Our operators lift flanged cylinder liners by hand from a trolley into a washing machine.
We need a pillar-mounted telescopic load manipulator, guided by hand, for this work. We expect to order six a year.

1. Rated load 60 kg. Each unit must pass a proof lift with 75 kg.
2. The liners are 240 mm long, with a barrel of 105 to 115 mm and a collar of 120 mm. The collar's underside is 225 mm above the liner's foot. Liners are picked up from above, are often oily, and must not slip.
3. The trolley's deck is 700 mm high. Raise a liner at least 200 mm clear of it, and set liners down with the collar's underside as low as 650 mm.
4. Serve any point from 1.2 to 2.4 m from the pillar's centre, over at least 270° round it. With its turning axis 1.2 m or more from the pillar, the tool must turn at least 270° on that upright axis.
5. A steady push of 50 N or less moves the load. It stays where it is left.
6. Lift the rated load at 80 mm/s or faster. No powered movement may exceed 250 mm/s.
7. If the air fails, a hose is cut or the stop button is pressed, the load stays held. The operator cannot release a load of 5 kg or more while it hangs. If the load is lost, the tool rises at no more than 0.5 m/s.
8. Supply: shop air at 6 bar and 400 l/min, through a G3/8 connection. There is no electricity at the station.
9. The floor is concrete, 200 mm thick, and falls up to 5 mm per metre. The foot must fit a 650 mm circle. The ceiling is at 2.7 m. The whole unit may weigh 300 kg.
10. The workshop is oily and damp. Plan for 200 lifts a day over ten years.

The designer's answer:

**What the load does to the pillar**

The rated load weighs 589 N. I choose arms of 1000 and 1350 mm and put the grip 392 mm beyond the slide's axis, so the full reach is 2742 mm. At 2.4 m the arms are then still bent.

The load alone tilts the shoulder with 589 N × 2.74 m = 1.6 kNm. The arms and tool, estimated at 54, 51 and 39 kg, bring that to about 3.6 kNm. The elbow sees about 1.9 kNm. The offset grip puts about 290 Nm on the slide.

**Two arms and a stiff slide**

A single jib 2.35 m long would carry the slide round one arc. It cannot serve both 1.2 and 2.4 m, so there are two arms on upright axes.

When the second arm stands across the first, its 1.9 kNm twists the first arm. An I-beam 160 mm deep, with a torsion constant near 3.6 cm⁴, would turn about 5° over the 835 mm between hubs, even with its ends welded fast. The first arm is therefore a truss of round tubes. The lower one, 120.65 × 4.8 mm, twists only about 0.2°, even without help from the 69.85 mm tie above it.

The second arm is a 101.6 × 152.4 × 3 mm box. It bends to 29 MPa at the elbow (1.9 kNm / 65 cm³) and houses the lift.

**Fitting 546 mm of lift into the arm**

A direct cylinder in the arm would need about 674 mm of body, 46 mm of rod end and 546 mm of stroke, or 1266 mm. The box is 1187 mm long. A cylinder of 320 mm stroke therefore pushes a moving sheave, which doubles its travel. A bar across the arm stops it at 273 mm.

At the regulator's limit of 5 bar, an 80 mm bore pushes 2513 N. Half reaches the slide, about 1200 N after friction. The load and the slide with its tool need 972 N. A 63 mm bore would give 779 N at most. A 100 mm cylinder, about 113 mm square, will not enter a box 95.6 mm wide inside.

The 5 mm wire rope breaks at about 14 kN. The slide is a 50.8 mm square tube with a 4.76 mm wall. The rope pulls 60 mm behind its axis, which adds 58 Nm to the 290 Nm and bends it to about 30 MPa. Two guide blocks hold it, with a pair of rollers on an eccentric pin at each face to take out play.

**Joints that turn by hand and stay put**

No turning joint has a motor or reducer.

| Joint | Bearings | Radial load | Shaft stress | Brake |
|---|---|---|---|---|
| Shoulder | 6018, 6014 | 3.6 kNm / 0.208 m = 17 kN | 54 MPa | 18 Nm |
| Elbow | 6013, 6210 | 1.9 kNm / 0.156 m = 12 kN | 72 MPa | 25 Nm |
| Swivel | two 6207 | 290 Nm / 0.144 m = 2 kN | 74 MPa | 8 Nm |

The smallest static ratings are about 31, 23 and 15 kN. Phenolic linings under disc springs brake the arms, and a sprung collar brakes the swivel. The brake torques are estimates, set at about three times the expected drift. Polyurethane buffers end each swing.

The shoulder shaft and its foot are one piece, so the weld lies at the pillar's full 165.1 mm diameter. There 3.6 kNm gives 30 MPa. Swinging the empty arm to the other side makes the range 46 MPa, under the 52 MPa endurance limit taken for a tested butt weld of class 71. A loaded half turn makes it 60 MPa. The weld bears that for 2 million × (71 / 60)³ = 3.3 million cycles, against 730,000 lifts in ten years.

**Holding an oily liner**

Each jaw presses with 754 / 2 = 377 N. Between 120° vees that makes about 870 N on all the pads. Even dry rubber at a friction of 0.5 would hold only 435 N. The collar therefore rests on the upper pair of shoes, and the pads only centre the barrel. The open shoes pass over the 120 mm collar.

One cylinder, two racks and a pinion move both jaws evenly on profile rails.

The gripper hangs in a hinged cradle that weighs the load. A 51 N spring (1.89 N/mm × 27 mm) holds it up when empty. Between 2 and 3 kg in the jaws pull it down and let a small air valve shut, which blocks the air from the release button.

**Air, hoses and loss of load**

Check valves on the lift and grip cylinders trap their air when the supply goes. The latching stop button vents the controls behind it.

An 8 mm supply hose loops round the shoulder, passes through the hollow elbow shaft and runs along the second arm. It enters the slide near its top and leaves through the hollow swivel spindle. A coil brings lifting air back from the controls, and a 6 mm hose opens the lift's check valve for lowering.

A 1.3 mm jet limits the lifting speed. If the load is lost, the trapped air drives the tool up, so two oil dampers brake the moving sheave with 500 N each at 0.2 m/s.

**Making six a year**

Nothing here repays a mould or a die.

- Plates are laser cut, and covers are laser cut and folded.
- Tubes are sawn. Those that need bearing rings are counterbored.
- Shafts, seats, sheaves and fingers are turned. Bearing seats that work together are finished in one holding where possible.
- Jaws, shoes and guide blocks are milled, and the gear teeth are cut.
- The pillar, arms and tool frame are mild and structural steel, painted with their seats masked. The slide parts are zinc plated.

Cylinders, dampers, valves, bearings, rails, track rollers, rope terminals, buffers and foam pads are bought. Bearings are sealed against the damp, and the pads are NBR because of the oil.

**Putting it up and keeping it running**

The pillar is set plumb on three levelling screws, then grouted and bolted down with six M16 anchors. The first arm drops over the shoulder bearings. The stop vane then goes into the shaft's slot from above, under a cap.

The cylinder, sheave and dampers are built as one unit and slid into the second arm, which rises into the elbow and hangs on a locknut. The slide enters from below and the rope is fixed to its foot. The tool hangs on the spindle's locknut.

Three holes under a cover show the rope and its fixed end. A plugged hole gives access for greasing the outer jaw's carriage.

**Check against the brief**

1. Rated load: 1200 N against 972 N. The 75 kg proof lift needs 1119 N, which leaves 7% for the cylinder's own friction and the dampers' drag. Both have still to be worked out; if they take more, the regulator's limit must rise. To be tested.
2. Liners: to be tested. The shoes close to 91 mm, open over the collar and carry it from below. On a 115 mm barrel, shoes that stood back behind their pads would overlap the collar by only about 1.5 mm and could drop a liner. The top of each shoe is therefore a steel lip that reaches the barrel and bears on (120 − 115) / 2 = 2.5 mm.
3. Heights: met on a level floor. The collar seat travels from 610 to 1156 mm, which is 231 mm above its place on the trolley. A trolley 2.4 m uphill leaves 231 − 12 = 219 mm, less the arms' sag, which isn't worked out yet; if that exceeds 19 mm, the pillar must grow.
4. Reach and swing: met, with 2742 mm outward, 1200 − 392 = 808 mm inward and 310°. The tool turns 331° once its axis is more than about 1.02 m from the pillar's. Closer in, the beam can strike the air unit or the pillar, so the pressurised filter bowl is aluminium; a plastic one could shatter.
5. Push and drift: the push is missed far out; drift is to be tested. The elbow brake needs 25 Nm / 1.35 m = 19 N at the slide, and the shoulder brake about 30 N with the arms folded. Turning the tool takes 8 Nm / 0.335 m = 24 N at the handle's side. With the slide 2.0 m out, moving it straight inward takes (25 + 0.6 × 18) Nm / 0.61 m = 59 N. Fully straight arms do not fold under such a push at all; they need a sideways push. Uphill, the expected drift adds a third to the 59 N. Air must therefore release the arm brakes while a lever on the handle is held, which leaves the drift's (8 + 0.6 × 6) / 0.61 = 19 N and the bearings' friction. At 2.0 m the slide is far enough out to serve 2.4 m. The release cylinders for the three arm brakes, their valve on the handle and the hoses between them have still to be worked out.
6. Speed: to be tested. I expect 100 mm/s loaded, 200 mm/s empty or lowering, and 50 mm/s at the jaws.
7. Safe holding, blocked release and loss of load: to be tested. I expect at most 0.4 m/s after a lost load, with a rise of about 240 mm.
8. Supply: met. The inlet is G3/8, the lift takes 90 of the 400 l/min and at most 5 of the 6 bar, and nothing is electrical.
9. Installation: met for size. The foot is 570 mm across and the raised slide reaches 2.39 m. The three screws take up the floor's fall. Each anchor, 125 mm deep in the slab, is pulled with up to 4 × 3.6 kNm / (6 × 0.49 m) = 4.9 kN; resin and concrete grade must be checked for that. Mass was budgeted at 230 kg and now adds up to about 257 kg, to be weighed.
10. Life: to be tested. By calculation the butt welds outlast the lifts, but rope and linings will wear. The fillet welds, weaker in fatigue, need their own calculation.

Two other weak spots are partly guarded, and one remains. The nose hangs at 1550 mm, which is head height, so foam pads 30 mm thick cover it all round, up to about 1730 mm. The lift's check valve at 1774 mm and the second arm's underside at 1861 mm need foam too. After the lift button is released, the empty tool may ease on by up to 75 mm. With only 30 mm left under the nose, that could trap a hand, so the yoke meets the bar in the second arm and halts the slide 100 mm below the nose. This sets the pillar's height: 50 mm less, and a liner would rise only 231 − 50 = 181 mm above the trolley. Above the nose, the lowered slide's catch leaves a hand only 49 mm, so the slide tube must be 51 mm longer.

If the rope breaks, a steel catch stops the slide on the nose. The load may fall the whole stroke first, and even with the longer tube, a buffer in the 100 mm then left under the catch would meet it with 972 N × 0.646 m / 0.1 m = 6.3 kN, too much for the arms. Safe holding after a broken rope is therefore missed. A second rope must run beside the first. Sheaves with two grooves, room for the rope's ends and an even share of the load have still to be worked out, with a drop test in which one rope is cut and the other holds. Both need a renewal date set by a bending test. The model that follows still lacks this rope, the air release for the arm brakes, the longer slide tube and the added foam; all four hold up its release.

design.py (build123d, millimetres) builds the pieces and their assembly, and ends with product, the parts list, where each made piece names the folder of its shop programs. Its other words: bodies: what moves as one, the first standing still; joins: how the copies of a body hold; joints: a tree, each at 0 in the pose drawn; stops: copies that meet at the end of a range; couples: gears, screws, belts and cables; springs: their two ends; cables: drawn only; order: each copy with the way it comes from, and how far; show: about six seconds of the product at work; stands: false if it is held, hung or bolted down; mounted: what a wall, door or bench holds; carries: the load of its use; yearly: how many are made in a year; spec: the ratings, loads, sizes and flows of such a product; drives: what moves each axis; tools: tool points with their payload. Part 1 of 4:

FILE: design.py
"""Pillar manipulator with two hand-swung arms, an air-lifted slide and a liner gripper; rated load 60 kg."""

import math
from functools import cache

from build123d import *


# ---------------------------------------------------------------- axes
ARM1, ARM2 = 1000, 1350  # shoulder to elbow, elbow to slide
SHOULDER_AT, ELBOW_AT, SWIVEL_AT = -63, -152, -8
WORK_SIDE = -90  # the middle of the shoulder's swing
PAYLOAD = 60

# ---------------------------------------------------------------- stock plate and sheet
SHIM, T1, T2, T5, T6, T8, T10, T13, T16, T19 = 0.76, 1.52, 2.66, 4.76, 6.35, 7.94, 9.53, 12.7, 15.88, 19.05
FOLD = 1.6  # inner radius of the covers' bends
SLIP = 0.4  # play of a welded spigot in a cut hole
CLEAR = {5: 5.5, 6: 6.6, 8: 9, 10: 11}  # clearance holes, ISO 273
PITCH = {3: 0.5, 4: 0.7, 5: 0.8, 6: 1, 8: 1.25, 10: 1.5, 16: 2}  # coarse threads, ISO 261
G18, G38 = (9.73, 0.907), (16.66, 1.337)  # pipe threads, ISO 228
RIVET_HOLE, RIVET_HEAD, RIVET_THREAD = 7, 1, (6.5, 12)  # M5 blind rivet nuts take the covers' screws in thin tube

# ---------------------------------------------------------------- pillar
TUBE, WALL = 165.1, 6.35  # the pillar, the shoulder hub and the elbow housing are one tube
TUBE_IN = TUBE - 2 * WALL
PILLAR_TOP, SEAM, PILLAR_JOINT = 1538, 3, 1520  # the shoulder shaft's foot is butt welded on the tube
PILLAR_EXTRA = 50  # the pillar's head, the air unit and all that the pillar carries stand this much above the heights given here
# The pillar's and the hub's butt welds fill the whole wall: a 45 degree bevel and an open root on backing, set on spacers, ground flush and tested by ultrasound.
# They carry 30 MPa; a slew swings it by 46, and class 71 lasts for ever under 52
ROOT_GAP, BEVEL, BACKING, BACKING_WALL, BACKING_H = 4, WALL - 1, TUBE_IN - SLIP, 3, 16
BASE, BASE_DRAIN = 570, 30
RIBS, RIB_AT, RIB_REACH, RIB_TOP, RIB_NOSE, RIB_SNIPE = 6, -96, 255, 390, 6, 10
ANCHOR_CIRCLE, ANCHOR_HOLE, ANCHOR_STUD = 490, 20, 45
JACK_R, JACK_AT, JACK_SCREW = 255, 15, 30  # three screws level the base plate, which is then grouted and bolted down
# Air service unit on its bracket
AIR_AT, AIR_Z, MODULE, MODULE_H, MODULE_D = -10, 1450, 68, 100, 62
MODULES = [-90 - k * MODULE for k in range(3)]  # filter regulator, soft-start valve, shut-off valve
MODULE_SCREWS = [(-20, 30), (20, -20)]
MODULE_SEAL, SEAL_GROOVE, TIE_ROD, TIE_ROD_OFF, TIE_ROD_TAP = (14, 2.5), (19, 12.6, 1.9), 155, 25, 10  # two tie rods draw the three together on an O-ring in each joint
BRACKET = [(18, -30), (18, 85), (-58, 85), (-58, 45), (-255, 45), (-255, -30)]
BRACKET_SCREWS, BRACKET_PORT, BRACKET_PAD = (-10, 40), 28, (32, 90)

# ---------------------------------------------------------------- shoulder and elbow
B6018, B6014, B6013, B6210, B6207, B6204 = (90, 140, 24), (70, 110, 20), (65, 100, 18), (50, 90, 20), (35, 72, 17), (20, 47, 14)  # bore, outside, width
ON_SHAFT, IN_BORE, SLIDING, FLOAT = 0.015, 0.02, 0.02, 0.5  # a bearing has one tight ring (k5 or N7) and one that slides (g6 or H7); one of each pair floats
KM10, KM7, CREST = (50, 1.5, 70, 13), (35, 1.5, 52, 9), 0.1  # KMK locknuts: thread, pitch, outside, height; their shafts' crests lie under size, 6g, and clear the bearings
HUB_Z, JOINT_Z, HUB_TOP = PILLAR_TOP + SEAM, 1878, 2232  # the hub is butt welded to its head once its seats are ground
SHOULDER_LOW, SHOULDER_HIGH = 1552, 1762  # undersides of the bearings
HOUSING_Z, HOUSING_TOP = 1980, 2195
ELBOW_LOW, ELBOW_HIGH = 2000, 2155
HUB_WALL, SEAT, LEDGE, SEAT_LEAD, SPIGOT = 7.94, TUBE_IN - 0.05, 8, 5, 12  # hub and housing are counterbored for the rings that carry the bearings
SHAFT_SPIGOT_L, SHAFT_COLLAR, SHAFT_DRUM, SHAFT_STEP, SHAFT_END, SHAFT_TOP = 20, 100, 88, 80, 69.6, 1822
SHAFT_BORE, SHAFT_BORE_L, COLLAR_ROOT, SEAT_ROOT, ROOT = 45, 240, 8, 1.5, 1  # root radii
PIN_Z, PIN_BORE, PIN_SPIGOT, PIN_NECK, PIN_COLLAR, PIN_DRUM, PIN_TAPER = 1801, 25.4, 56, 66, 72, 63, (1820, 1940)  # hollow elbow shaft, 72 MPa at 1.9 kNm
CAP_T, CAP_SPIGOT, CAP_RIM, CAP_SCREWS = 3, 151, 8, (60, 180, 300)
TIE, TIE_WALL, TIE_Z = 69.85, 3.2, (2197, 2150)
BRACE, BRACE_WALL, BRACE_Z = 120.65, 4.8, (1978, 2053)
WEB_X, VENT = (700, 880), 6
# Shoulder stop: a wedge in the hub meets one of two polyurethane pads on a vane, which lifts out of the shaft's slot under the cap; it also keeps the hub on
SWING, VANE_Z, VANE_H, VANE_HEEL, VANE_NECK, VANE_TIP, VANE_PLAY, VANE_EYE, VANE_TAP = 155, 1792, 80, 34, 12, 70.5, 0.22, (33, 54, 16), 18
VANE_T = 15.88  # the vane's faces are milled to fit the slot
BUFFER, STRIKER, STRIKER_BACK = (25, 12.7), (22.225, 82.55), 75.1
# Elbow stop: a plate on either side of the second arm meets a polyurethane bush on a post through the brace
STOP_R, STOP_BAR, STOP_TIP, STOP_BORES, STOP_TAP, BUSH, BUSH_Z, STRIKE_L = 215, 31.75, 16, (32.5, 17), 20, (63, 25, 45), 1915, 80
# Drag brakes: disc springs, squeezed 5.5 in all, press a shaped lining on the shaft with 1250 N, 1.6 MPa; they hold 18 and 25 Nm, three times the loaded arms' drift
SHOULDER_BRAKE, ELBOW_BRAKES = (150, 1680), [(104, 2056), (122, 2116)]  # angle on the first arm, height
BOSS, BOSS_L, BOSS_BORE, BOSS_TAP, BOSS_IN = 44.45, 66, 32.5, 24, (56.5, 36)  # the bosses' inner ends at shoulder and elbow
LINING, LINING_BACK, BRAKE_WASHER, BRAKE_SCREW, BRAKE_KEY = 32.3, 20, (22, 32, 2), (34, 1.5, 16), 12
DISC, DISC_BORE, DISC_T, DISC_CONE, DISCS, DISC_SQUEEZE = 31.5, 16.3, 1.25, 0.9, 14, 0.39  # DIN 2093 B 31.5, unloaded
STACK_L = DISCS * (DISC_T + DISC_CONE - DISC_SQUEEZE)

# ---------------------------------------------------------------- second arm and nose
BOX_W, BOX_H, BOX_WALL, BOX_R = 101.6, 152.4, 3, 6  # the tube is picked with a 95 plug gauge
BOX_Z, BOX_START, BOX_END = 1811, 28.5, 1215  # underside and both ends; the near one sits in a notch of the knuckle
BOX_TOP, BOX_FLOOR = BOX_Z + BOX_H, BOX_Z + BOX_WALL
FOLDED = math.asin((BOX_W / 2 + T5 + BUSH[0] / 2) / STOP_R)  # between the arms at the elbow's stops
WINDOW_X, WINDOW, WINDOW_PITCH, WINDOW_COVER, WINDOW_SCREW = 565, 50, 60, (204, 72), (94, 20)  # the rope and its fixed end are inspected through three holes from below
KNUCKLE, KNUCKLE_WALL, KNUCKLE_TOP, FLANGE = 114.3, 9.525, 1975, 148
KNUCKLE_FLANGE_TOP = KNUCKLE_TOP + T13
NOSE_Z = 1500
CHEEK = [(1125, 1817), (1180, 1817), (1266, NOSE_Z), (1386, NOSE_Z), (1405, 1519), (1405, 1724), (1302, 1820), (1302, 1908), (1270, 1940), (BOX_END, 1940), (BOX_END, 1957), (1125, 1957)]
NOSE_BACK = [(1190, BOX_Z), (1273, NOSE_Z + 5)]
GUARD_Z = BOX_TOP + RIVET_HEAD
GUARD = [(1180, GUARD_Z + T1 / 2), (1220, GUARD_Z + T1 / 2), (1220, 1936), (1266, 1936), (1298, 1904), (1298, 1725)]  # middle of the sheet
COVER_W, GUARD_SCREWS = 100, [(1196, -30), (1196, 30)]  # the guard and the nose cover
BUMPER_T, BUMPER_L, BUMPER_SIDE = 30, 175, [(-112, 0), (82, 0), (82, 180), (-161, 180)]  # foam pads all round the nose, which hangs at head height
GUARD_PIN, GUARD_PIN_L, GUARD_PIN_AT = 3, 10, (1295.2, 1745)  # its lower end slips between two pins and the upper guide block
# Lift: an ISO 15552 cylinder pushes a sheave, which doubles its travel
LIFT_BORE, LIFT_STROKE, LIFT_E, LIFT_BODY, LIFT_CAP, LIFT_TG, LIFT_B, LIFT_ROD, LIFT_WH, LIFT_AM = 80, 320, 94, 448, 43, 72, 45, 25, 46, 40
LIFT_Z, LIFT_REAR = 1875, 1150
LIFT_FRONT, LIFT_PORT = LIFT_REAR - LIFT_BODY, LIFT_REAR - LIFT_CAP / 2
MOUNT_W, MOUNT_TOP, MOUNT_SCREW, MOUNT_TAP = 90, 47, 20, 16  # the plates at the cylinder's ends
MOUNT_SLOT, MOUNT_SLOT_AHEAD = 14, 1.5  # the front plate's screws stand in slots, which take up the cylinder's length tolerance
ROPE, ROPE_OFF, STUD_SHANK, STUD_THREAD = 5, 60, 40, 45  # wire rope, its distance from the slide's axis, its swaged studs; the lower one takes up 14
SHEAVE, SHEAVE_OD, SHEAVE_W, GROOVE_R, GROOVE_FLANK = 105, 113, 22, 2.7, 22.5
NOSE_SHEAVE = ARM2 - ROPE_OFF - SHEAVE / 2
AXLE_COLLAR, AXLE_TAP, AXLE_SHIM = 25, 18, (10, 16, 1)  # a shim ring is picked to fill the gap between the cheeks
YOKE_IN, YOKE_H, YOKE_NUT, YOKE_BLOCK, YOKE_BOLT = 31.75, 50.8, 10, 31.75, 18
YOKE_SLIDER, YOKE_AXLE, YOKE_KEEPER, KEEPER = 68, 104, 169, 12.7  # from the rod's shoulder
SLIDER, SLIDER_PLAY, SLIDER_PEG, PEG_TIGHT = 44, 1.5, 12, 0.1
SLIDER_L = BOX_W / 2 - BOX_WALL - SLIDER_PLAY - YOKE_IN / 2 - T6
# Two oil dampers lie on the cylinder and brake the yoke as it lifts; they hang on horns of the yoke's block and the rear plate, through which the rope runs
DAMPER, DAMPER_ROD, DAMPER_STROKE, DAMPER_SHUT, DAMPER_EYE, DAMPER_END = 22, 10, 330, 522, (16, 11.8, 8.1), 24
DAMPER_UP, HORN_TOP, HORN_TAP, ROPE_WAY = 64, 73, 13, 11
PIVOT, PIVOT_L, PIVOT_HEAD, PIVOT_NECK, PIVOT_THREAD = 8, 12, (13, 5.5, 4), (4.58, 2.6), 11  # shoulder screw M6, ISO 7379
# Slide guide: two blocks, shimmed between the cheeks; on each face a pair of uncrowned track rollers on an eccentric pin, 460 MPa under the rated load
SLIDE, SLIDE_WALL, SLIDE_R, SLIDE_TOP = 50.8, 4.76, 6, 2110
GUIDE_Z, GUIDE_H, GUIDE_FLOOR, GUIDE_HOLE, GUIDE_CORNER = (1503, 1689), 44, 16, 54, 5
GUIDE_W, GUIDE_SHIM = BOX_W - 2 * SHIM, (80, 18)
ROLLER, ROLLER_BORE, ROLLER_W, ROLLER_SLOT = 24, 8, 15, 30.8  # NATR8
ROLLER_OFF, ROLLER_Z = (SLIDE + ROLLER) / 2, 30
ECC, ECC_HEAD, ECC_TIP, ECC_TIP_L, ECC_PLAY, ECC_SLOT = 0.5, 10, 6, 10, 0.03, 1.6
ECC_LOCK, GUIDE_SCREW, COVER_SCREW, GUIDE_TAP = 28, 30, 16, 17

# ---------------------------------------------------------------- slide and swivel
FOOT_Z, HAND_ROOM = 1166, 100  # the lift's stop leaves room for a hand between the foot and the nose
FOOT = [(-74, 14), (-16, 68), (16, 68), (100, 14)]  # one half
SLIDE_Z = FOOT_Z + T13
# The piston's cushion ends the way down. The catch that caps the slide then stands 49 over the nose, and lands on it only if the rope breaks
CATCH_T, CATCH_REACH, CATCH_LEG, CATCH_PLAY = 10, 45, (30, 8, 28), 0.24
CATCH_PIN, CATCH_PIN_Z, FEED_Z = (12, 50, 2.5), 2095, 2087  # its pin lies flush; the tool's hoses enter the slide before it
UP, DOWN = NOSE_Z - SLIDE_Z - HAND_ROOM, 325
ROD_OUT = DOWN / 2
LIFT_STOP = (25.4, BOX_W - 1)  # a bar welded across the second arm; the yoke's end meets it at the top of the lift
LIFT_STOP_X = LIFT_FRONT - LIFT_WH - (UP + DOWN) / 2 - (YOKE_KEEPER + 12) - LIFT_STOP[0] / 2
SWIVEL, SWIVEL_IN, SWIVEL_SPIGOT, SWIVEL_Z, SWIVEL_TOP, SWIVEL_HIGH = 88.9, 63.5, 84, 993, 1164, 1137  # the housing goes up through the beam; its upper bearing's underside
SPINDLE_SPIGOT, SPINDLE_COLLAR, SPINDLE_BORE, SPINDLE_SPACER = 38, 44, 18, (41.275, 35.195)
TOOL_FLANGE, TOOL_BOLT, PAD_L = 104, 41, 116  # the beam rests on the tool flange: four M10 and a spigot
# Swivel stop: a step in the handle's spine meets a polyurethane ring on a post under the foot
PEG_R, PEG, PEG_SPIGOT, PEG_STUB, PEG_RING, PEG_RING_H, PEG_Z, DOG_R = 80, 22.225, 14, 16, 32, 18, 1132, (69, 100)
TWIST = 180 - math.degrees(math.asin((PEG_RING + T8) / 2 / PEG_R))
# Swivel brake: a spring draws a slit collar, screwed to the foot, round the housing with 100 N; it holds 8 Nm, three times the loaded tool's drift
COLLAR, COLLAR_R, COLLAR_LUG, COLLAR_SLIT, COLLAR_ROOT_R = 100, 58, (19, 8), 3.175, 3.5
SPRING, SPRING_WIRE, SPRING_COILS, SPRING_FREE, SPRING_L = 10, 1.5, 5, 22, 16

# ---------------------------------------------------------------- tool
BEAM, BEAM_WALL, BEAM_R, BEAM_TOP, BEAM_X = 101.6, 2.6, 6, 1130, (-60, 694)
BEAM_Z, BEAM_BORE = BEAM_TOP - BEAM, 86  # the openings for the swivel
TRAY_Z, TRAY_X, TRAY_LAP, TRAY_SCREWS = 941, 110, 22, (150, 400, 650)  # the cover under the beam
TRAY_PORT, TRAY_ENTRY, TRAY_SLOT = (545, 1002), (150, 33), 28  # hose entry and finger slots
LOOP, LOOP_WALL, LOOP_R, LOOP_X, LOOP_HALF, LOOP_Z, LOOP_GAP = 28.575, 2.3, 48, -180, 335, (919, 1229), 0.6
PANEL_EDGE, PANEL_HOLE, PANEL_EYE = (-34, (-4, 1060), -4), 22.5, (290, 950, 16)  # the control plate's free edge; its holes
RAISE, LOWER, RELEASE, STOP = (226, 1132), (226, 1065), (226, 998), (173, 1065)  # the buttons
SELECTOR, GAUGE, REGULATOR = (78, 1168), (126, 1065), (72, 1038)
CASE_Y, CASE_Z, STANDOFF, STANDOFFS = (53, 275), (945, 1205), 70, [(255, 1185), (110, 962)]  # the cover of the valves behind the plate
COIL_PORT, FEED_PORT, PORT_DEPTH, GRIP_PORT = 125, 183, 50, (160, 1168)  # hoses pass its top, its bottom and its back
SPINE_ARM, SPINE_HOLE = 34, 60
# Gripper: one cylinder, two racks and a pinion close both jaws evenly
GRIP_X, JAW_SHUT, JAW_STROKE, JAW_OPEN = 392, 78, 30, 1
BED, BED_LIP, BED_GROOVE = (330, 50.8, 10), 2.7, 20.16  # one groove locates both rails and the pinion's post
RAIL_L, RAIL_MID, RAIL_PITCH, RAIL_H, RAIL_BX, RAIL_BY = 140, 90, 60, 30, 50, 32  # profile rail 20, long carriage
# Cradle: the whole gripper hinges under the beam and weighs its load. A spring holds it up when empty; 2 kg in the jaws pull it down, off the load valve's plunger
CRADLE_GAP, CRADLE_X, CRADLE_SIDE, CRADLE_GREASE = 3, (176, 614), (6, 31), 12  # its sides start 6 under the beam; the rated load and the grip bend it to 50 MPa
HINGE_X, HINGE_Z, HINGE_BLOCK, HINGE_PIN, HINGE_BUSH, HINGE_LOCK = 585, BEAM_Z - 20, (19.05, 48, 31.75), (8, 60), (10, 5.5, 15), -14
BRIDGE_L, BRIDGE_SCREWS, HANGER_THREADS, HANGER_STUD = 44, (-11, 11), (8, 6), 70  # the spring's stud and the stop screw, from the bridge's middle
HANGER, HANGER_WIRE, HANGER_COILS, HANGER_FREE, HANGER_L = 14, 1.5, 14, 62, 35  # the spring; its nut sets the weight
SENSOR_X, SENSOR_Z, SENSOR, SENSOR_SCREW, SENSOR_PORT = 245, 997, (30, 24, 15), 9, 12  # the load valve, on the cradle's side
BED_Z = BEAM_Z - CRADLE_GAP - BED[2]
JAW, JAW_SINK, JAW_TAP, FINGER_IN = (66, 45, 25), 5.5, 12, 10
CARRIAGE_W, JAW_LIP = 44, 3  # a lip bears on the carriage's datum side
JAW_Z = BED_Z - RAIL_H - JAW[2] / 2
MODULE_M, TEETH, PINION_W, PINION_BORE, BACKLASH = 1.5, 32, 15, 14, 0.25
RACK, RACK_X, RACK_GAPS = 15.875, (-121, 25), range(-8, 4)
POST, POST_PIN, POST_BORE, POST_PLAY = 20, 11.95, 8.4, 0.4
FINGER, FINGER_HEAD, FINGER_TOE, FINGER_PLAY = 22.225, 20, 16, 0.03
SHIELD, SHIELD_T, SHIELD_HUB, SHIELD_BORE, SHIELD_PLAY = 90, 3, 32, FINGER - 0.1, 3  # a disc, pressed on each finger, keeps its slot covered
SHOE_Z, SHOE_H = (778, 855), 30
SHOE_BACK, SHOE_HEEL, SHOE_HALF, SHOE_TIP, SHOE_VEE, SHOE_ANGLE, SHOE_ROOT, SHOE_LEAD = 15, 14, 38, 8, 14.3, 30, 9, 4
PAD, PAD_FROM, PAD_GROOVE, PAD_GROOVE_R = (20, 17.6, 3), 23, (18, 2), 16  # the pads lie in a groove and stand 1 proud
SHOE_LIP = 5  # the top of the shoe stands as far out as the pads, and carries the collar right up to the barrel
LEDGE_Z = SHOE_Z[1] + SHOE_H
GRIP_E, GRIP_LEN, GRIP_TG, GRIP_WH, GRIP_PL = 54.5, 75, 38, 7, 8.2  # ISO 21287, 40 x 30
GRIP_PLATE_W, GRIP_PLATE_HOLE, PUSH_ROD = 68, 18, 95
JET, JET_BORE, JET_L = 4.24, 1.3, 5  # it meters the air that lifts

# ---------------------------------------------------------------- hose clips
CLIP_HX, CLIP_LEGS, SUPPLY, BUNDLE, HOSE_HOLE = 13, 2.6, 8, 15, 20  # the supply hose; the tool's two hoses lie within 15; a grommet's hole
HUB_CLIP, BRACE_CLIPS = (62, 1778), (460, 766)  # angle and height; distances from the shoulder
ARM_CLIPS, NOSE_CLIP = [(92, 1851), (437, 1852), (772, 1851), (1100, 1864)], (1322, 1770)

# ---------------------------------------------------------------- the links' frames
UPRIGHT = Rot(90, 0, 0)  # stands a flat piece in its link's xz plane, its thickness toward -y
ACROSS = Location(Plane.YZ)  # stands it across the link, its thickness toward +x
GROUND = Location()
PILLAR_HEAD = Pos(0, 0, PILLAR_EXTRA)
SEATING = PILLAR_HEAD * Rot(0, 0, WORK_SIDE + 180)
AIR = PILLAR_HEAD * Rot(0, 0, AIR_AT) * Pos(0, -TUBE / 2 - T10, AIR_Z) * UPRIGHT
FIRST = PILLAR_HEAD * Rot(0, 0, SHOULDER_AT)
ELBOW = FIRST * Pos(ARM1, 0, 0)
SECOND = ELBOW * Rot(0, 0, ELBOW_AT)
NOSE = SECOND * Pos(ARM2, 0, 0)
TOOL = NOSE * Rot(0, 0, SWIVEL_AT)
LOW, HIGH = (Align.CENTER, Align.CENTER, Align.MIN), (Align.CENTER, Align.CENTER, Align.MAX)
CUT = Mode.SUBTRACT


def polar(radius, angle, z=0):
    return (radius * math.cos(math.radians(angle)), radius * math.sin(math.radians(angle)), z)


def facing(point, direction):
    """A place at point whose z axis looks along direction."""
    return Location(Plane(point, z_dir=direction))


def radial(radius, angle, z):
    """A place on a tube's side, z outward and y up."""
    return Rot(0, 0, angle) * Pos(radius, 0, z) * ACROSS


def square(half):
    return [(x, y) for x in (-half, half) for y in (-half, half)]


def stepped(z, steps, ends=(0.5, 0.5), edge=0.3, sign=1):
    """The (diameter, z) line of a turned face that starts at z and runs through steps of (diameter, end), its corners chamfered; sign is -1 in a bore."""
    line = [(steps[0][0] - 2 * sign * ends[0], z), (steps[0][0], z + ends[0])]
    for (d, z), (following, _) in zip(steps, steps[1:]):
        if abs(following - d) < 2 * edge:
            line += [(d, z - edge), (following, z)]
        elif (following - d) * sign > 0:
            line += [(d, z), (following - 2 * sign * edge, z), (following, z + edge)]
        else:
            line += [(d, z - edge), (d - 2 * sign * edge, z), (following, z)]
    d, z = steps[-1]
    return list(dict.fromkeys(line + [(d, z - ends[1]), (d - 2 * sign * ends[1], z)]))


def bored(z, steps, ends=(0.5, 0.5), edge=0.3):
    return stepped(z, steps, ends, edge, -1)


def half_section(outside, inside=None, roots=()):
    """The sketch that is revolved about z, between an outside line and a bore's; roots are the (diameter, z, radius) of rounded corners."""
    inside = inside or [(0, outside[0][1]), (0, outside[-1][1])]
    with BuildSketch(Plane.XZ, mode=Mode.PRIVATE) as section:
        Polygon(*dict.fromkeys((d / 2, z) for d, z in [*outside, *inside[::-1]]), align=None)
        for d, z, radius in roots:
            fillet(section.vertices().sort_by_distance((d / 2, z, 0))[0], radius)
    return section.sketch


def turned(outside, inside=None, roots=()):
    with BuildPart() as piece:
        revolve(half_section(outside, inside, roots), Axis.Z)
    return piece.part


def groove(outer, inner, start, end):
    """The sketch of a ring groove."""
    return half_section([(outer, start), (outer, end)], [(inner, start), (inner, end)])


def folded(line, plane):
    """The section of a cover of T1 sheet that is folded along line, its middle."""
    points = [Vector(*p) for p in line]
    normals = [(b - a).normalized().rotate(Axis.Z, 90) for a, b in zip(points, points[1:])]
    mitres = [normals[0], *((a + b) / (1 + a.dot(b)) for a, b in zip(normals, normals[1:])), normals[-1]]
    sides = {side: [p + m * (side * T1 / 2) for p, m in zip(points, mitres)] for side in (-1, 1)}
    with BuildSketch(plane, mode=Mode.PRIVATE) as section:
        Polygon(*sides[-1], *sides[1][::-1], align=None)
        for k, (a, b) in enumerate(zip(normals, normals[1:]), 1):
            inner = 1 if a.cross(b).Z > 0 else -1
            for side, radius in ((inner, FOLD), (-inner, FOLD + T1)):
                fillet(section.vertices().sort_by_distance(sides[side][k])[0], radius)
    return section.sketch


def tube(d, wall, length):
    with BuildPart(mode=Mode.PRIVATE) as piece:
        Cylinder(d / 2, length, align=LOW)
        Hole(d / 2 - wall)
    return piece.part


def box_tube(width, height, wall, radius, plane, length):
    with BuildPart(mode=Mode.PRIVATE) as piece:
        with BuildSketch(plane):
            RectangleRounded(width, height, radius)
            RectangleRounded(width - 2 * wall, height - 2 * wall, radius - wall, mode=CUT)
        extrude(amount=length)
    return piece.part


def drilled(d, depth):
    """The room that a drill leaves: depth below z = 0, and its 118 degree point."""
    with BuildPart(mode=Mode.PRIVATE) as room:
        revolve(half_section([(0, -depth - 0.3 * d), (d, -depth), (d, 1)]), Axis.Z)
    return room.part


def tapped(d, depth):
    """The room of a blind thread, drilled three pitches deeper."""
    with BuildPart(mode=Mode.PRIVATE) as room:
        add(drilled(round(d - PITCH[d] + 0.01, 1), depth + 3 * PITCH[d]))
        Cylinder(d / 2, depth, align=HIGH)
    return room.part


# ================================================================ pillar
ANCHORS = [polar(ANCHOR_CIRCLE / 2, RIB_AT + (k + 0.5) * 360 / RIBS)[:2] for k in range(RIBS)]
JACKS = [polar(JACK_R, RIB_AT + JACK_AT + 120 * k)[:2] for k in range(3)]


def make_base_plate():
    with BuildPart() as plate:
        with BuildSketch():
            Circle(BASE / 2)
            Circle(BASE_DRAIN / 2, mode=CUT)
            with Locations(ANCHORS):
                Circle(ANCHOR_HOLE / 2, mode=CUT)
        extrude(amount=T19)
        with Locations(JACKS):
            Hole(16 / 2)
    return plate.part


def make_gusset():
    wide, high = RIB_REACH - TUBE / 2, RIB_TOP - T19
    with BuildPart() as gusset:
        with BuildSketch():
            Polygon((RIB_SNIPE, 0), (wide, 0), (wide, RIB_NOSE), (RIB_NOSE, high), (0, high), (0, RIB_SNIPE), align=None)
        extrude(amount=T10)
    return gusset.part


PILLAR_HOLES = [(AIR_AT - 90, AIR_Z + PILLAR_EXTRA + z - T19, CLEAR[8]) for z in BRACKET_SCREWS]  # angle, height, diameter; they clear the tap behind the bracket's pad


def cross_drilled(blank, holes):
    """A hub's tube with its holes (angle, height, diameter)."""
    with BuildPart(mode=Mode.PRIVATE) as piece:
        add(blank)
        for angle, z, d in holes:
            with Locations(radial(TUBE / 2, angle, z)):
                Cylinder(d / 2, 4 * WALL, mode=CUT)
    return piece.part


def make_pillar():
    with BuildPart() as pillar:
        add(cross_drilled(tube(TUBE, WALL, PILLAR_JOINT + PILLAR_EXTRA - T19), PILLAR_HOLES))
    return pillar.part


SHAFT_Z = PILLAR_JOINT - SHAFT_SPIGOT_L
SHAFT_L, SHAFT_RIM, SHAFT_LOW, SHAFT_HIGH = (z - SHAFT_Z for z in (SHAFT_TOP, PILLAR_TOP, SHOULDER_LOW, SHOULDER_HIGH))
SHAFT_CLIP = (B6014[0] + 1, 67, SHAFT_HIGH + B6014[2], SHAFT_HIGH + B6014[2] + 2.65)  # groove for DIN 471 70 x 2.5
SHAFT_BEVEL = SHAFT_SPIGOT_L + ROOT_GAP  # its spigot backs the weld
SHAFT_LINE = [
    (BACKING - 4, 0), (BACKING, 2), (BACKING, SHAFT_BEVEL), (TUBE, SHAFT_BEVEL + (TUBE - BACKING) / 2), (TUBE, SHAFT_RIM - 0.5), (TUBE - 1, SHAFT_RIM),
    *stepped(SHAFT_RIM, [(SHAFT_COLLAR, SHAFT_LOW), (B6018[0] + ON_SHAFT, SHAFT_LOW + B6018[2] + 2), (SHAFT_DRUM, SHAFT_HIGH - 3), (SHAFT_STEP, SHAFT_HIGH),
                         (B6014[0] + ON_SHAFT, SHAFT_CLIP[3] + 4), (SHAFT_END, SHAFT_L)], (0, 1.5), 0.5)]
SHAFT_ROOTS = [(SHAFT_COLLAR, SHAFT_RIM, COLLAR_ROOT), (B6018[0] + ON_SHAFT, SHAFT_LOW, SEAT_ROOT), (B6014[0] + ON_SHAFT, SHAFT_HIGH, ROOT)]
SLOT_W, SLOT_H = VANE_T + VANE_PLAY, SHAFT_TOP - VANE_Z


def make_shoulder_shaft():
    with BuildPart() as shaft:
        add(turned(SHAFT_LINE, roots=SHAFT_ROOTS))
        revolve(groove(*SHAFT_CLIP), Axis.Z, mode=CUT)
        Cylinder(SHAFT_BORE / 2, SHAFT_BORE_L, align=LOW, mode=CUT)
        with Locations((0, 0, SHAFT_L)):
            Box(TUBE, SLOT_W, SLOT_H, align=HIGH, mode=CUT)
        with Locations((0, 0, SHAFT_L - SLOT_H)):
            add(tapped(8, VANE_TAP), mode=CUT)
    return shaft.part


def make_shoulder_stop():
    with BuildPart() as vane:
        with BuildSketch() as outline:
            Polygon((-VANE_HEEL, 0), (VANE_TIP, 0), (VANE_TIP, VANE_H), (VANE_NECK, VANE_H), (VANE_NECK, SLOT_H), (-VANE_HEEL, SLOT_H), align=None)
            fillet(outline.vertices(), 2)
            with Locations(VANE_EYE[:2]):
                Circle(VANE_EYE[2] / 2, mode=CUT)
        extrude(amount=VANE_T)
        with Locations(facing((0, SLOT_H, VANE_T / 2), (0, 1, 0))):
            Hole(CLEAR[8] / 2)
    return vane.part


def screw_pad(size, thickness, points, d):
    """A welded pad that gives its screws a full thread."""
    with BuildPart() as pad:
        with BuildSketch():
            RectangleRounded(*size, 3)
        extrude(amount=thickness)
        with Locations(points):
            Hole(d / 2)
    return pad.part


BRACKET_MID = sum(BRACKET_SCREWS) / 2
BRACKET_POINTS = [(0, z - BRACKET_MID) for z in BRACKET_SCREWS]


def make_bracket_pad():
    return screw_pad(BRACKET_PAD, T10, BRACKET_POINTS, 8)


def make_air_bracket():
    with BuildPart() as bracket:
        with BuildSketch() as outline:
            Polygon(*BRACKET, align=None)
            fillet(outline.vertices(), 4)
            with Locations([(0, z) for z in BRACKET_SCREWS]):
                Circle(CLEAR[8] / 2, mode=CUT)
            with Locations([(x + dx, z) for x in MODULES for dx, z in MODULE_SCREWS]):
                Circle(CLEAR[5] / 2, mode=CUT)
            with Locations((MODULES[0], 5)):
                Circle(BRACKET_PORT / 2, mode=CUT)
        extrude(amount=T5)
    return bracket.part


# ================================================================ first arm
def seat_lines(bearing, fit, lead=0):
    """Outside and bore of a ring whose bearing goes in at z = 0, toward a ledge."""
    _, outer, width = bearing
    height = lead + width + LEDGE
    return stepped(0, [(SEAT, height)]), bored(0, [(outer + fit, lead + width), (outer - 9, height)], (2 if lead else 1, 0.5))


LOWER_SEAT, LOWER_ELBOW_SEAT, ELBOW_SEAT = seat_lines(B6018, SLIDING, SEAT_LEAD), seat_lines(B6013, -IN_BORE), seat_lines(B6210, -IN_BORE)
UPPER_SEAT_H = SEAT_LEAD + B6014[2] + LEDGE  # it has no ledge: its bearing floats
UPPER_SEAT = stepped(0, [(SEAT, UPPER_SEAT_H)]), bored(0, [(B6014[1] + SLIDING, UPPER_SEAT_H)], (3, 0.5))


def make_lower_shoulder_seat():
    return turned(*LOWER_SEAT)


def make_upper_shoulder_seat():
    return turned(*UPPER_SEAT)


def make_lower_elbow_seat():
    return turned(*LOWER_ELBOW_SEAT)


def make_elbow_seat():
    return turned(*ELBOW_SEAT)


def barrel_lines(length, low, high, top=0.5):
    """A tube that is counterbored from both ends, up to low and down to high, where its rings stop."""
    return stepped(0, [(TUBE, length)], (0.5, top)), bored(0, [(TUBE_IN, low), (TUBE - 2 * HUB_WALL, high), (TUBE_IN, length)])


HEAD_Z, BACKING_Z = JOINT_Z + ROOT_GAP, JOINT_Z - ROOT_GAP
HUB_L, HEAD_L, HOUSING_L = JOINT_Z - HUB_Z, HUB_TOP - HEAD_Z, HOUSING_TOP - HOUSING_Z
HUB_LINES = barrel_lines(HUB_L, SHOULDER_LOW + B6018[2] + LEDGE - HUB_Z, SHOULDER_HIGH - SEAT_LEAD - HUB_Z, BEVEL)
HOUSING_LINES = barrel_lines(HOUSING_L, ELBOW_LOW + B6013[2] + LEDGE - HOUSING_Z, ELBOW_HIGH - LEDGE - HOUSING_Z)
HUB_HOLES, HUB_BOSSES = [(HUB_CLIP[0], HUB_CLIP[1] - CLIP_HX - HUB_Z, 3)], [(SHOULDER_BRAKE[0], SHOULDER_BRAKE[1] - HUB_Z, BOSS + SLIP)]
HEAD_HOLES = [(a, HEAD_L - SPIGOT / 2, CLEAR[5]) for a in CAP_SCREWS] + [(0, z[0] - HEAD_Z, VENT) for z in (TIE_Z, BRACE_Z)]
HOUSING_HOLES, HOUSING_BOSSES = [(a + 180, HOUSING_L - SPIGOT / 2, CLEAR[5]) for a in CAP_SCREWS], [(a, z - HOUSING_Z, BOSS + SLIP) for a, z in ELBOW_BRAKES]


def make_hub_tube():
    with BuildPart() as hub:
        add(cross_drilled(turned(*HUB_LINES), HUB_HOLES + HUB_BOSSES))
    return hub.part


BACKING_LINES = stepped(0, [(BACKING, BACKING_H)], (0.5, 1)), bored(0, [(BACKING - 2 * BACKING_WALL, BACKING_H)], (0.3, 0.3))


def make_backing_ring():
    return turned(*BACKING_LINES)


def make_hub_head():
    with BuildPart() as head:
        add(cross_drilled(tube(TUBE, WALL, HEAD_L), HEAD_HOLES))
    return head.part


def make_elbow_housing():
    with BuildPart() as housing:
        add(cross_drilled(turned(*HOUSING_LINES), HOUSING_HOLES + HOUSING_BOSSES))
    return housing.part


def striker_half(x):
    """The wedge's half width; at the end of the swing its flank lies flat on a pad."""
    short = math.radians(180 - SWING)
    return (x * math.sin(short) - VANE_T / 2 - BUFFER[1]) / math.cos(short)


def make_shoulder_striker():
    half = [(x, striker_half(x)) for x in (STRIKER_BACK, STRIKER_BACK - STRIKER[0])]
    with BuildPart() as striker:
        with BuildSketch():
            Polygon(*half, *[(x, -y) for x, y in half[::-1]], align=None)
        extrude(amount=STRIKER[1])
    return striker.part


def slope(heights):
    return math.degrees(math.atan2(heights[1] - heights[0], ARM1))


def height_at(heights, x):
    return heights[0] + (heights[1] - heights[0]) * x / ARM1


def strut_place(heights):
    return FIRST * Pos(ARM1 / 2, 0, height_at(heights, ARM1 / 2)) * Rot(0, -slope(heights), 0)


def strut(d, wall, heights):
    """A tube along x whose ends are saddled to the two upright hubs."""
    with BuildPart(mode=Mode.PRIVATE) as piece:
        with BuildSketch(Plane.YZ):
            Circle(d / 2)
            Circle(d / 2 - wall, mode=CUT)
        extrude(amount=(ARM1 - TUBE / 2) / 2, both=True)
        with Locations(Rot(0, slope(heights), 0)):
            with GridLocations(ARM1, 0, 2, 1):
                Cylinder((TUBE + SLIP) / 2, 3 * TUBE, mode=CUT)
    return piece.part


def make_tie():
    with BuildPart() as tie:
        add(strut(TIE, TIE_WALL, TIE_Z))
    return tie.part


BRACE_CLIP_HOLES, BRACE_RISE = [(x - ARM1 / 2, -BRACE / 2, 0) for x in BRACE_CLIPS], math.radians(slope(BRACE_Z))
STOP_HOLES = [  # where the elbow's stop post passes the brace's lower and upper wall, and their diameters
    (((ARM1 / 2 - STOP_R) / math.cos(BRACE_RISE) + side * (BRACE - BRACE_WALL) / 2 * math.tan(BRACE_RISE), 0, side * BRACE / 2), d) for side, d in zip((-1, 1), STOP_BORES)]


def make_brace():
    with BuildPart() as brace:
        add(strut(BRACE, BRACE_WALL, BRACE_Z))
        with Locations([Pos(point) * UPRIGHT for point in BRACE_CLIP_HOLES]):
            Cylinder(3 / 2, 4 * BRACE_WALL, mode=CUT)
        for point, d in STOP_HOLES:
            with Locations(point):
                Cylinder(d / 2, 4 * BRACE_WALL, mode=CUT)
    return brace.part


STOP_L = round(height_at(BRACE_Z, ARM1 - STOP_R) + BRACE / 2 - 1.5 - BUSH_Z)
STOP_LINE = stepped(0, [(BUSH[1] - 0.1, BUSH[2]), (STOP_BAR, STOP_L - 10), (STOP_TIP, STOP_L)], (1, 0.5))


def make_elbow_stop():
    with BuildPart() as post:
        add(turned(STOP_LINE))
        with Locations(Rot(180, 0, 0)):
            add(tapped(10, STOP_TAP), mode=CUT)
    return post.part


def make_web():
    below = [(x - WEB_X[0], height_at(BRACE_Z, x) + BRACE / 2 / math.cos(math.radians(slope(BRACE_Z))) - BRACE_Z[1]) for x in WEB_X]
    above = [(x - WEB_X[0], height_at(TIE_Z, x) - TIE / 2 / math.cos(math.radians(slope(TIE_Z))) - BRACE_Z[1]) for x in WEB_X]
    with BuildPart() as web:
        with BuildSketch():
            Polygon(*below, *above[::-1], align=None)
        extrude(amount=T8)
    return web.part


CAP_LINE = stepped(0, [(CAP_SPIGOT, SPIGOT), (TUBE, SPIGOT + CAP_T)], (0.5, 1))
CAP_POCKET, CAP_HOLE = CAP_SPIGOT - 2 * CAP_RIM, 20


def make_cap():
    with BuildPart() as cap:
        revolve(half_section(CAP_LINE), Axis.Z)
        Cylinder(CAP_POCKET / 2, SPIGOT, align=LOW, mode=CUT)
        Hole(CAP_HOLE / 2)
        with Locations([radial(CAP_SPIGOT / 2, angle, SPIGOT / 2) for angle in CAP_SCREWS]):
            Cylinder(5 / 2, 3 * CAP_RIM, mode=CUT)
    return cap.part


BOSS_LINES = stepped(0, [(BOSS, BOSS_L)], (1, 1)), bored(0, [(BOSS_BORE, BOSS_L)], (0.3, 1))
SCREW_LINE = stepped(0, [(BRAKE_SCREW[0], BRAKE_SCREW[2])], (1.2, 1.2))
LINING_DRUMS = [(drum / 2, inner + LINING_BACK) for drum, inner in zip((SHAFT_DRUM, PIN_DRUM), BOSS_IN)]  # the drum's radius, and the lining's back from its axis


def make_brake_boss():
    with BuildPart() as boss:
        add(turned(*BOSS_LINES))
        with Locations((0, 0, BOSS_L)):
            Cylinder(BRAKE_SCREW[0] / 2, BOSS_TAP, align=HIGH, mode=CUT)
    return boss.part


def make_brake_screw():
    with BuildPart() as screw:
        add(turned(SCREW_LINE))
        extrude(hexagon(BRAKE_KEY + 0.1), amount=BRAKE_SCREW[2], mode=CUT)
    return screw.part


def lining_line(radius, back):
    return stepped(0, [(LINING, math.ceil(back - math.sqrt(radius**2 - LINING**2 / 4)))], (0.5, 0.3))


def lining(radius, back):
    """It stands on its back; its face is hollowed to the drum, whose axis runs along y."""
    with BuildPart() as piece:
        add(turned(lining_line(radius, back)))
        with Locations(Pos(0, 0, back) * UPRIGHT):
            Cylinder(radius, 2 * LINING, mode=CUT)
    return piece.part


def make_brake_lining():
    return lining(*LINING_DRUMS[0])


def make_elbow_lining():
    return lining(*LINING_DRUMS[1])


# ================================================================ second arm
def shaft_end(seat_top, nut):
    """Where a locknut's thread ends, and the relief under it: outer and inner diameter, from, to."""
    d, pitch, _, height = nut
    return seat_top + height + 3, (d + 1, d - 1.5 * pitch, seat_top - 2, seat_top + 2)


PIN_LOW, PIN_HIGH = ELBOW_LOW - FLOAT - PIN_Z, ELBOW_HIGH - PIN_Z
PIN_L, PIN_RELIEF = shaft_end(PIN_HIGH + B6210[2], KM10)
PIN_LINES = [
    *stepped(0, [(PIN_SPIGOT, PIN_TAPER[0] - PIN_Z)], (1, 0)),
    *stepped(PIN_TAPER[1] - PIN_Z, [(PIN_NECK, KNUCKLE_FLANGE_TOP - PIN_Z), (PIN_COLLAR, PIN_LOW), (B6013[0] - SLIDING, PIN_LOW + B6013[2] + 3), (PIN_DRUM, PIN_HIGH),
                                    (B6210[0] - SLIDING, PIN_HIGH + B6210[2]), (KM10[0] - CREST, PIN_L)], (0, 1.2), 0.5),
], bored(0, [(PIN_BORE, PIN_L)], (1.5, 1.5))
PIN_ROOTS = [(B6013[0] - SLIDING, PIN_LOW, ROOT), (B6210[0] - SLIDING, PIN_HIGH, ROOT)]


def make_elbow_shaft():
    with BuildPart() as shaft:
        add(turned(*PIN_LINES, PIN_ROOTS))
        revolve(groove(*PIN_RELIEF), Axis.Z, mode=CUT)
    return shaft.part


def make_knuckle():
    with BuildPart() as knuckle:
        add(tube(KNUCKLE, KNUCKLE_WALL, KNUCKLE_TOP - BOX_Z))
        with Locations((BOX_START, 0, 0)):
            Box(KNUCKLE, KNUCKLE, BOX_H + SLIP, align=(Align.MIN, Align.CENTER, Align.MIN), mode=CUT)
    return knuckle.part


def shaft_disc(d, thickness, shaft):
    with BuildPart() as disc:
        Cylinder(d / 2, thickness, align=LOW)
        Hole((shaft + SLIP) / 2)
    return disc.part


def make_knuckle_disc():
    return shaft_disc(KNUCKLE, T6, PIN_SPIGOT)


def make_elbow_flange():
    return shaft_disc(FLANGE, T13, PIN_NECK)


def make_elbow_striker():
    with BuildPart() as plate:
        with BuildSketch():
            RectangleRounded(BUSH[2], STRIKE_L, 4)
        extrude(amount=T5)
    return plate.part


MOUNT_X = (LIFT_FRONT - T16 / 2, LIFT_REAR + T16 / 2)
MOUNT_POINTS = [(x, side * MOUNT_SCREW) for x in MOUNT_X for side in (-1, 1)]
MOUNT_SLOTS = [(x - MOUNT_SLOT_AHEAD, y) for x, y in MOUNT_POINTS[:2]]
WINDOW_POINTS = [(a * WINDOW_SCREW[0], b * WINDOW_SCREW[1]) for a, b in square(1)]
PORT_HOLE, BOX_NOTCH = 25, 12
BOX_HOLES = [  # point, the way out, diameter
    *[((x, y, -BOX_H / 2), (0, 0, -1), CLEAR[8]) for x, y in MOUNT_POINTS[2:]],
    *[((WINDOW_X + x, y, -BOX_H / 2), (0, 0, -1), 5) for x, y in WINDOW_POINTS],
    *[((WINDOW_X + k * WINDOW_PITCH, 0, -BOX_H / 2), (0, 0, -1), WINDOW) for k in (-1, 0, 1)],
    ((BOX_NOTCH, 0, BOX_H / 2), (0, 0, 1), WINDOW),  # the top wall clears the elbow shaft
    ((LIFT_PORT, 0, -BOX_H / 2), (0, 0, -1), PORT_HOLE),
    *[((LIFT_STOP_X, side * BOX_W / 2, LIFT_Z - BOX_Z - BOX_H / 2), (0, side, 0), LIFT_STOP[0] + SLIP) for side in (-1, 1)],
    *[((x, y, BOX_H / 2), (0, 0, 1), RIVET_HOLE) for x, y in GUARD_SCREWS],
    *[((x, BOX_W / 2, z - CLIP_HX - BOX_Z - BOX_H / 2), (0, 1, 0), 3) for x, z in ARM_CLIPS],
]


def make_second_arm():
    with BuildPart() as arm:
        add(box_tube(BOX_W, BOX_H, BOX_WALL, BOX_R, Plane.YZ.offset(BOX_START), BOX_END - BOX_START))
        for point, out, d in BOX_HOLES:
            with Locations(facing(point, out)):
                Cylinder(d / 2, 3 * BOX_WALL, mode=CUT)
        with BuildSketch(Plane.XY.offset(-BOX_H / 2)):
            with Locations(MOUNT_SLOTS):
                SlotOverall(MOUNT_SLOT, CLEAR[8])
        extrude(amount=BOX_WALL, mode=CUT)
    return arm.part


def make_rope_cover():
    with BuildPart() as cover:
        with BuildSketch():
            RectangleRounded(*WINDOW_COVER, 8)
            with Locations(WINDOW_POINTS):
                Circle(CLEAR[5] / 2, mode=CUT)
        extrude(amount=T1)
    return cover.part


GUIDE_POINTS = [(side * GUIDE_SCREW, z + GUIDE_FLOOR / 2) for z in GUIDE_Z for side in (-1, 1)]
COVER_POINTS = [(side * COVER_SCREW, z + GUIDE_FLOOR / 2) for z in GUIDE_Z for side in (-1, 1)]
CHEEK_CLIP = (NOSE_CLIP[0] - ARM2, NOSE_CLIP[1] - CLIP_HX - NOSE_Z)
CHEEK_PIN = (GUARD_PIN_AT[0] - ARM2, GUARD_PIN_AT[1] - NOSE_Z)
ECC_ACCESS = 11


def make_cheek():
    with BuildPart() as cheek:
        with BuildSketch() as outline:
            Polygon(*[(x - ARM2, z - NOSE_Z) for x, z in CHEEK], align=None)
            fillet(outline.vertices(), 5)
            with Locations((NOSE_SHEAVE - ARM2, LIFT_Z - NOSE_Z)):
                Circle(CLEAR[10] / 2, mode=CUT)
            with Locations([(x, z - NOSE_Z) for x, z in GUIDE_POINTS]):
                Circle(CLEAR[8] / 2, mode=CUT)
            with Locations([(ROLLER_OFF, z + ROLLER_Z - NOSE_Z) for z in GUIDE_Z]):
                Circle(ECC_ACCESS / 2, mode=CUT)  # a screwdriver reaches the eccentric pins here
            with Locations(CHEEK_CLIP):
                Circle(3 / 2, mode=CUT)
            with Locations(CHEEK_PIN):
                Circle(GUARD_PIN / 2, mode=CUT)
        extrude(amount=T5)
    return cheek.part


BACK_L = math.dist(*NOSE_BACK)
BACK_ANGLE = math.degrees(math.atan2(NOSE_BACK[0][1] - NOSE_BACK[1][1], NOSE_BACK[1][0] - NOSE_BACK[0][0]))


def make_nose_back():
    with BuildPart() as back:
        Box(BACK_L, BOX_W, T5, align=(Align.MIN, Align.CENTER, Align.MIN))
    return back.part


GUARD_LINE = [(x - GUARD[0][0], z - GUARD_Z) for x, z in GUARD]


def make_sheave_guard():
    with BuildPart() as guard:
        extrude(folded(GUARD_LINE, Plane.XZ), amount=COVER_W / 2, both=True)
        with Locations([(x - GUARD[0][0], y) for x, y in GUARD_SCREWS]):
            Hole(CLEAR[5] / 2)
    return guard.part


COVER_H = GUIDE_Z[1] + GUIDE_H + FOLD + T1 / 2 - GUIDE_Z[0]
COVER_LINE, COVER_SLIDE = [(0, T1 / 2), (COVER_H, T1 / 2), (COVER_H, BOX_W)], BOX_W / 2 + T1
COVER_HOLES = [(z - GUIDE_Z[0], y) for y, z in COVER_POINTS]


def make_nose_cover():
    """It lies on its front; its top is folded back round the slide, and keeps fingers from the upper rollers."""
    with BuildPart() as cover:
        extrude(folded(COVER_LINE, Plane.XZ), amount=COVER_W / 2, both=True)
        fillet(cover.edges().filter_by(Axis.Z).group_by(Axis.X)[0], 3)
        with Locations(COVER_HOLES):
            Hole(CLEAR[5] / 2)
        with BuildSketch(Plane.YZ.offset(COVER_H)):
            with Locations((0, COVER_SLIDE)):
                RectangleRounded(GUIDE_HOLE, GUIDE_HOLE, GUIDE_CORNER)
        extrude(amount=T1, both=True, mode=CUT)
    return cover.part


def make_side_bumper():
    """It lies on a cheek, whose lower screws and holes stay within reach."""
    with BuildPart() as bumper:
        with BuildSketch() as outline:
            Polygon(*BUMPER_SIDE, align=None)
            fillet(outline.vertices(), 12)
            with Locations([(x, z - NOSE_Z) for x, z in GUIDE_POINTS[:2]]):
                Circle(16 / 2, mode=CUT)
            with Locations((ROLLER_OFF, GUIDE_Z[0] + ROLLER_Z - NOSE_Z)):
                Circle(ECC_ACCESS / 2, mode=CUT)
        extrude(amount=BUMPER_T)
    return bumper.part


def make_end_bumper():
    """One lies on the nose cover, whose lower screws it clears, and one on the nose's back."""
    with BuildPart() as bumper:
        Box(BUMPER_L, COVER_W, BUMPER_T, align=(Align.MIN, Align.CENTER, Align.MIN))
        with Locations(COVER_HOLES[:2]):
            Hole(11 / 2)
    return bumper.part


QUARTERS = [Rot(0, 0, 90 * k) for k in range(4)]
ECC_HEAD_L = (BOX_W - ROLLER_SLOT) / 2 - 1.4
TIP_DEPTH = ECC_TIP_L + 3


def make_guide_block():
    with BuildPart() as block:
        Box(BOX_W, GUIDE_W, GUIDE_H, align=LOW)
        with BuildSketch():
            RectangleRounded(GUIDE_HOLE, GUIDE_HOLE, GUIDE_CORNER)
        extrude(amount=GUIDE_H, mode=CUT)
        with BuildSketch(Plane.XY.offset(GUIDE_FLOOR)):
            Rectangle(BOX_W, ROLLER_SLOT)
            Rectangle(ROLLER_SLOT, BOX_W)
        extrude(amount=GUIDE_H, mode=CUT)
        for quarter in QUARTERS:  # each pin goes through one lug and ends in the next
            with Locations(quarter * facing((ROLLER_OFF, BOX_W / 2, ROLLER_Z), (0, 1, 0))):
                Cylinder(ECC_HEAD / 2, BOX_W / 2, align=HIGH, mode=CUT)
            with Locations(quarter * facing((ROLLER_OFF, -ROLLER_SLOT / 2, ROLLER_Z), (0, 1, 0))):
                add(drilled(ECC_TIP, TIP_DEPTH), mode=CUT)
            with Locations(quarter * Pos(ROLLER_OFF, ECC_LOCK, GUIDE_H)):
                Cylinder(5 / 2, GUIDE_H - ROLLER_Z, align=HIGH, mode=CUT)
        with Locations([facing((x, side * GUIDE_W / 2, GUIDE_FLOOR / 2), (0, side, 0)) for x in (-GUIDE_SCREW, GUIDE_SCREW) for side in (-1, 1)]):
            add(tapped(8, GUIDE_TAP), mode=CUT)
        with Locations([facing((BOX_W / 2, y, GUIDE_FLOOR / 2), (1, 0, 0)) for y in (-COVER_SCREW, COVER_SCREW)]):
            add(tapped(5, 10), mode=CUT)
    return block.part


def make_guide_shim():
    with BuildPart() as shim:
        with BuildSketch():
            RectangleRounded(*GUIDE_SHIM[::-1], 2)
            with GridLocations(0, 2 * GUIDE_SCREW, 1, 2):
                Circle(CLEAR[8] / 2, mode=CUT)
        extrude(amount=SHIM)
    return shim.part


ECC_LINE = stepped(0, [(ECC_TIP - ECC_PLAY, ECC_TIP_L), (ECC_HEAD - ECC_PLAY, ECC_TIP_L + ROLLER_SLOT + ECC_HEAD_L)], edge=0)
ECC_L = ECC_LINE[-1][1]


def make_roller_pin():
    with BuildPart() as pin:
        revolve(half_section(ECC_LINE), Axis.Z)
        with BuildSketch(Plane.XY.offset(ECC_TIP_L)):
            Circle(ECC_HEAD)
            with Locations((0, ECC)):
                Circle((ROLLER_BORE - ECC_PLAY) / 2, mode=CUT)  # the rollers' seat
        extrude(amount=ROLLER_SLOT, mode=CUT)
        with Locations((0, 0, ECC_L)):
            Box(ECC_SLOT, 2 * ECC_HEAD, 2, align=HIGH, mode=CUT)
    return pin.part


MOUNT_LOW = LIFT_Z - BOX_FLOOR


def cylinder_plate():
    with BuildPart(mode=Mode.PRIVATE) as plate:
        with BuildSketch() as outline:
            with Locations((0, -MOUNT_LOW)):
                Rectangle(MOUNT_W, MOUNT_LOW + MOUNT_TOP, align=(Align.CENTER, Align.MIN))
            fillet(outline.vertices(), 5)
        extrude(amount=T16)
        Hole((LIFT_B + SLIP) / 2)
        with Locations(square(LIFT_TG / 2)):
            Hole(CLEAR[10] / 2)
        with Locations([facing((side * MOUNT_SCREW, -MOUNT_LOW, T16 / 2), (0, -1, 0)) for side in (-1, 1)]):
            add(tapped(8, MOUNT_TAP), mode=CUT)
    return plate.part

def make_cylinder_plate():
    with BuildPart() as plate:
        add(cylinder_plate())
        with Locations((0, -SHEAVE / 2)):
            Hole(8 / 2)  # the rope's fixed end
    return plate.part


PLATE_PIVOTS = [((side * YOKE_IN / 2, DAMPER_UP, T16 / 2), (side, 0, 0)) for side in (-1, 1)]  # point, the way out
BLOCK_PIVOTS = [((DAMPER_UP, side * YOKE_IN / 2, YOKE_BLOCK / 2), (0, side, 0)) for side in (-1, 1)]


def make_damper_plate():
    with BuildPart() as plate:
        add(cylinder_plate())
        with BuildSketch() as horn:
            with Locations((0, MOUNT_TOP)):
                Rectangle(YOKE_IN, HORN_TOP - MOUNT_TOP, align=(Align.CENTER, Align.MIN))
            fillet(horn.vertices().group_by(Axis.Y)[-1], 3)
        extrude(amount=T16)
        with Locations((0, SHEAVE / 2)):
            Hole(ROPE_WAY / 2)
        with Locations([facing(*pivot) for pivot in PLATE_PIVOTS]):
            add(tapped(6, HORN_TAP), mode=CUT)
    return plate.part


def make_yoke_block():
    with BuildPart() as block:
        with Locations((-YOKE_H / 2, 0)):
            Box(YOKE_H / 2 + HORN_TOP, YOKE_IN, YOKE_BLOCK, align=(Align.MIN, Align.CENTER, Align.MIN))
        Hole(20 / 2)  # rod thread M20 x 1.5, ISO 15552
        with Locations([Pos(side * YOKE_BOLT, 0, YOKE_BLOCK / 2) * UPRIGHT for side in (-1, 1)]):
            Hole(CLEAR[8] / 2)
        with Locations((SHEAVE / 2, 0)):
            Hole(ROPE_WAY / 2)
        with Locations([facing(*pivot) for pivot in BLOCK_PIVOTS]):
            add(tapped(6, HORN_TAP), mode=CUT)
    return block.part


def make_yoke_plate():
    with BuildPart() as plate:
        with BuildSketch() as outline:
            Polygon((YOKE_NUT, -30), (YOKE_AXLE, -30), (YOKE_KEEPER + 12, -12), (YOKE_KEEPER + 12, 12), (YOKE_AXLE, 30), (YOKE_NUT, 30), align=None)
            fillet(outline.vertices(), 6)
            with Locations([(YOKE_NUT + YOKE_BLOCK / 2, side * YOKE_BOLT) for side in (-1, 1)], (YOKE_KEEPER, 0)):
                Circle(CLEAR[8] / 2, mode=CUT)
            with Locations((YOKE_AXLE, 0)):
                Circle(CLEAR[10] / 2, mode=CUT)
            with Locations((YOKE_SLIDER, 0)):
                Circle(SLIDER_PEG / 2, mode=CUT)
        extrude(amount=T6)
    return plate.part


KEEPER_LINES = stepped(0, [(KEEPER, YOKE_IN)], (0.3, 0.3)), [(8.5, 0), (8.5, YOKE_IN)]
SLIDER_LINE = stepped(0.5 - T6, [(SLIDER_PEG + PEG_TIGHT, 0), (SLIDER, SLIDER_L)], (0.8, 2))


def make_rope_keeper():
    return turned(*KEEPER_LINES)


def make_yoke_slider():
    return turned(SLIDER_LINE)


def make_lift_stop():
    return turned(stepped(0, [LIFT_STOP], (1, 1)))


SHEAVE_LINES = stepped(-SHEAVE_W / 2, [(SHEAVE_OD, SHEAVE_W / 2)], (1, 1)), bored(-SHEAVE_W / 2, [(B6204[1] - 5, -B6204[2] / 2), (B6204[1] - IN_BORE, SHEAVE_W / 2)])
SHEAVE_CLIP = (49.5, B6204[1] - 1, B6204[2] / 2, B6204[2] / 2 + 1.85)  # groove for DIN 472 47 x 1.75
GROOVE_MID = (SHEAVE - ROPE) / 2 + GROOVE_R


def make_sheave():
    flank = math.radians(GROOVE_FLANK)
    x, z, run = GROOVE_MID - GROOVE_R * math.sin(flank), GROOVE_R * math.cos(flank), 10
    with BuildPart() as sheave:
        revolve(half_section(*SHEAVE_LINES), Axis.Z)
        revolve(groove(*SHEAVE_CLIP), Axis.Z, mode=CUT)
        with BuildSketch(Plane.XZ):
            with BuildLine():
                ThreePointArc((x, -z), (GROOVE_MID - GROOVE_R, 0), (x, z))
                Polyline((x, z), (x + run, z + run * math.tan(flank)), (x + run, -z - run * math.tan(flank)), (x, -z))
            make_face()
        revolve(axis=Axis.Z, mode=CUT)
    return sheave.part


def axle_line(gap, shim=0):
    return stepped(-gap / 2, [(AXLE_COLLAR, -B6204[2] / 2), (B6204[0] - SLIDING, gap / 2 - shim)])


NOSE_AXLE_LINE = axle_line(BOX_W, AXLE_SHIM[2])
AXLE_CLIP = (B6204[0] + 1, 19, B6204[2] / 2, B6204[2] / 2 + 1.3)  # groove for DIN 471 20 x 1.2


def make_nose_axle():
    with BuildPart() as axle:
        revolve(half_section(NOSE_AXLE_LINE), Axis.Z)
        revolve(groove(*AXLE_CLIP), Axis.Z, mode=CUT)
        with Locations([facing((0, 0, z), (0, 0, z)) for _, z in (NOSE_AXLE_LINE[0], NOSE_AXLE_LINE[-1])]):
            add(tapped(10, AXLE_TAP), mode=CUT)
    return axle.part


def make_yoke_axle():
    with BuildPart() as axle:
        revolve(half_section(axle_line(YOKE_IN)), Axis.Z)
        revolve(groove(*AXLE_CLIP), Axis.Z, mode=CUT)
        Hole(10 / 2)
    return axle.part


# ================================================================ slide and swivel
SLIDE_L = SLIDE_TOP - SLIDE_Z
SLIDE_HOLES = [
    *[((0, side * SLIDE / 2, CATCH_PIN_Z - SLIDE_Z), (0, side, 0), CATCH_PIN[0]) for side in (-1, 1)],
    ((SLIDE / 2, 0, FEED_Z - SLIDE_Z), (1, 0, 0), HOSE_HOLE),  # the tool's hoses go in here
]
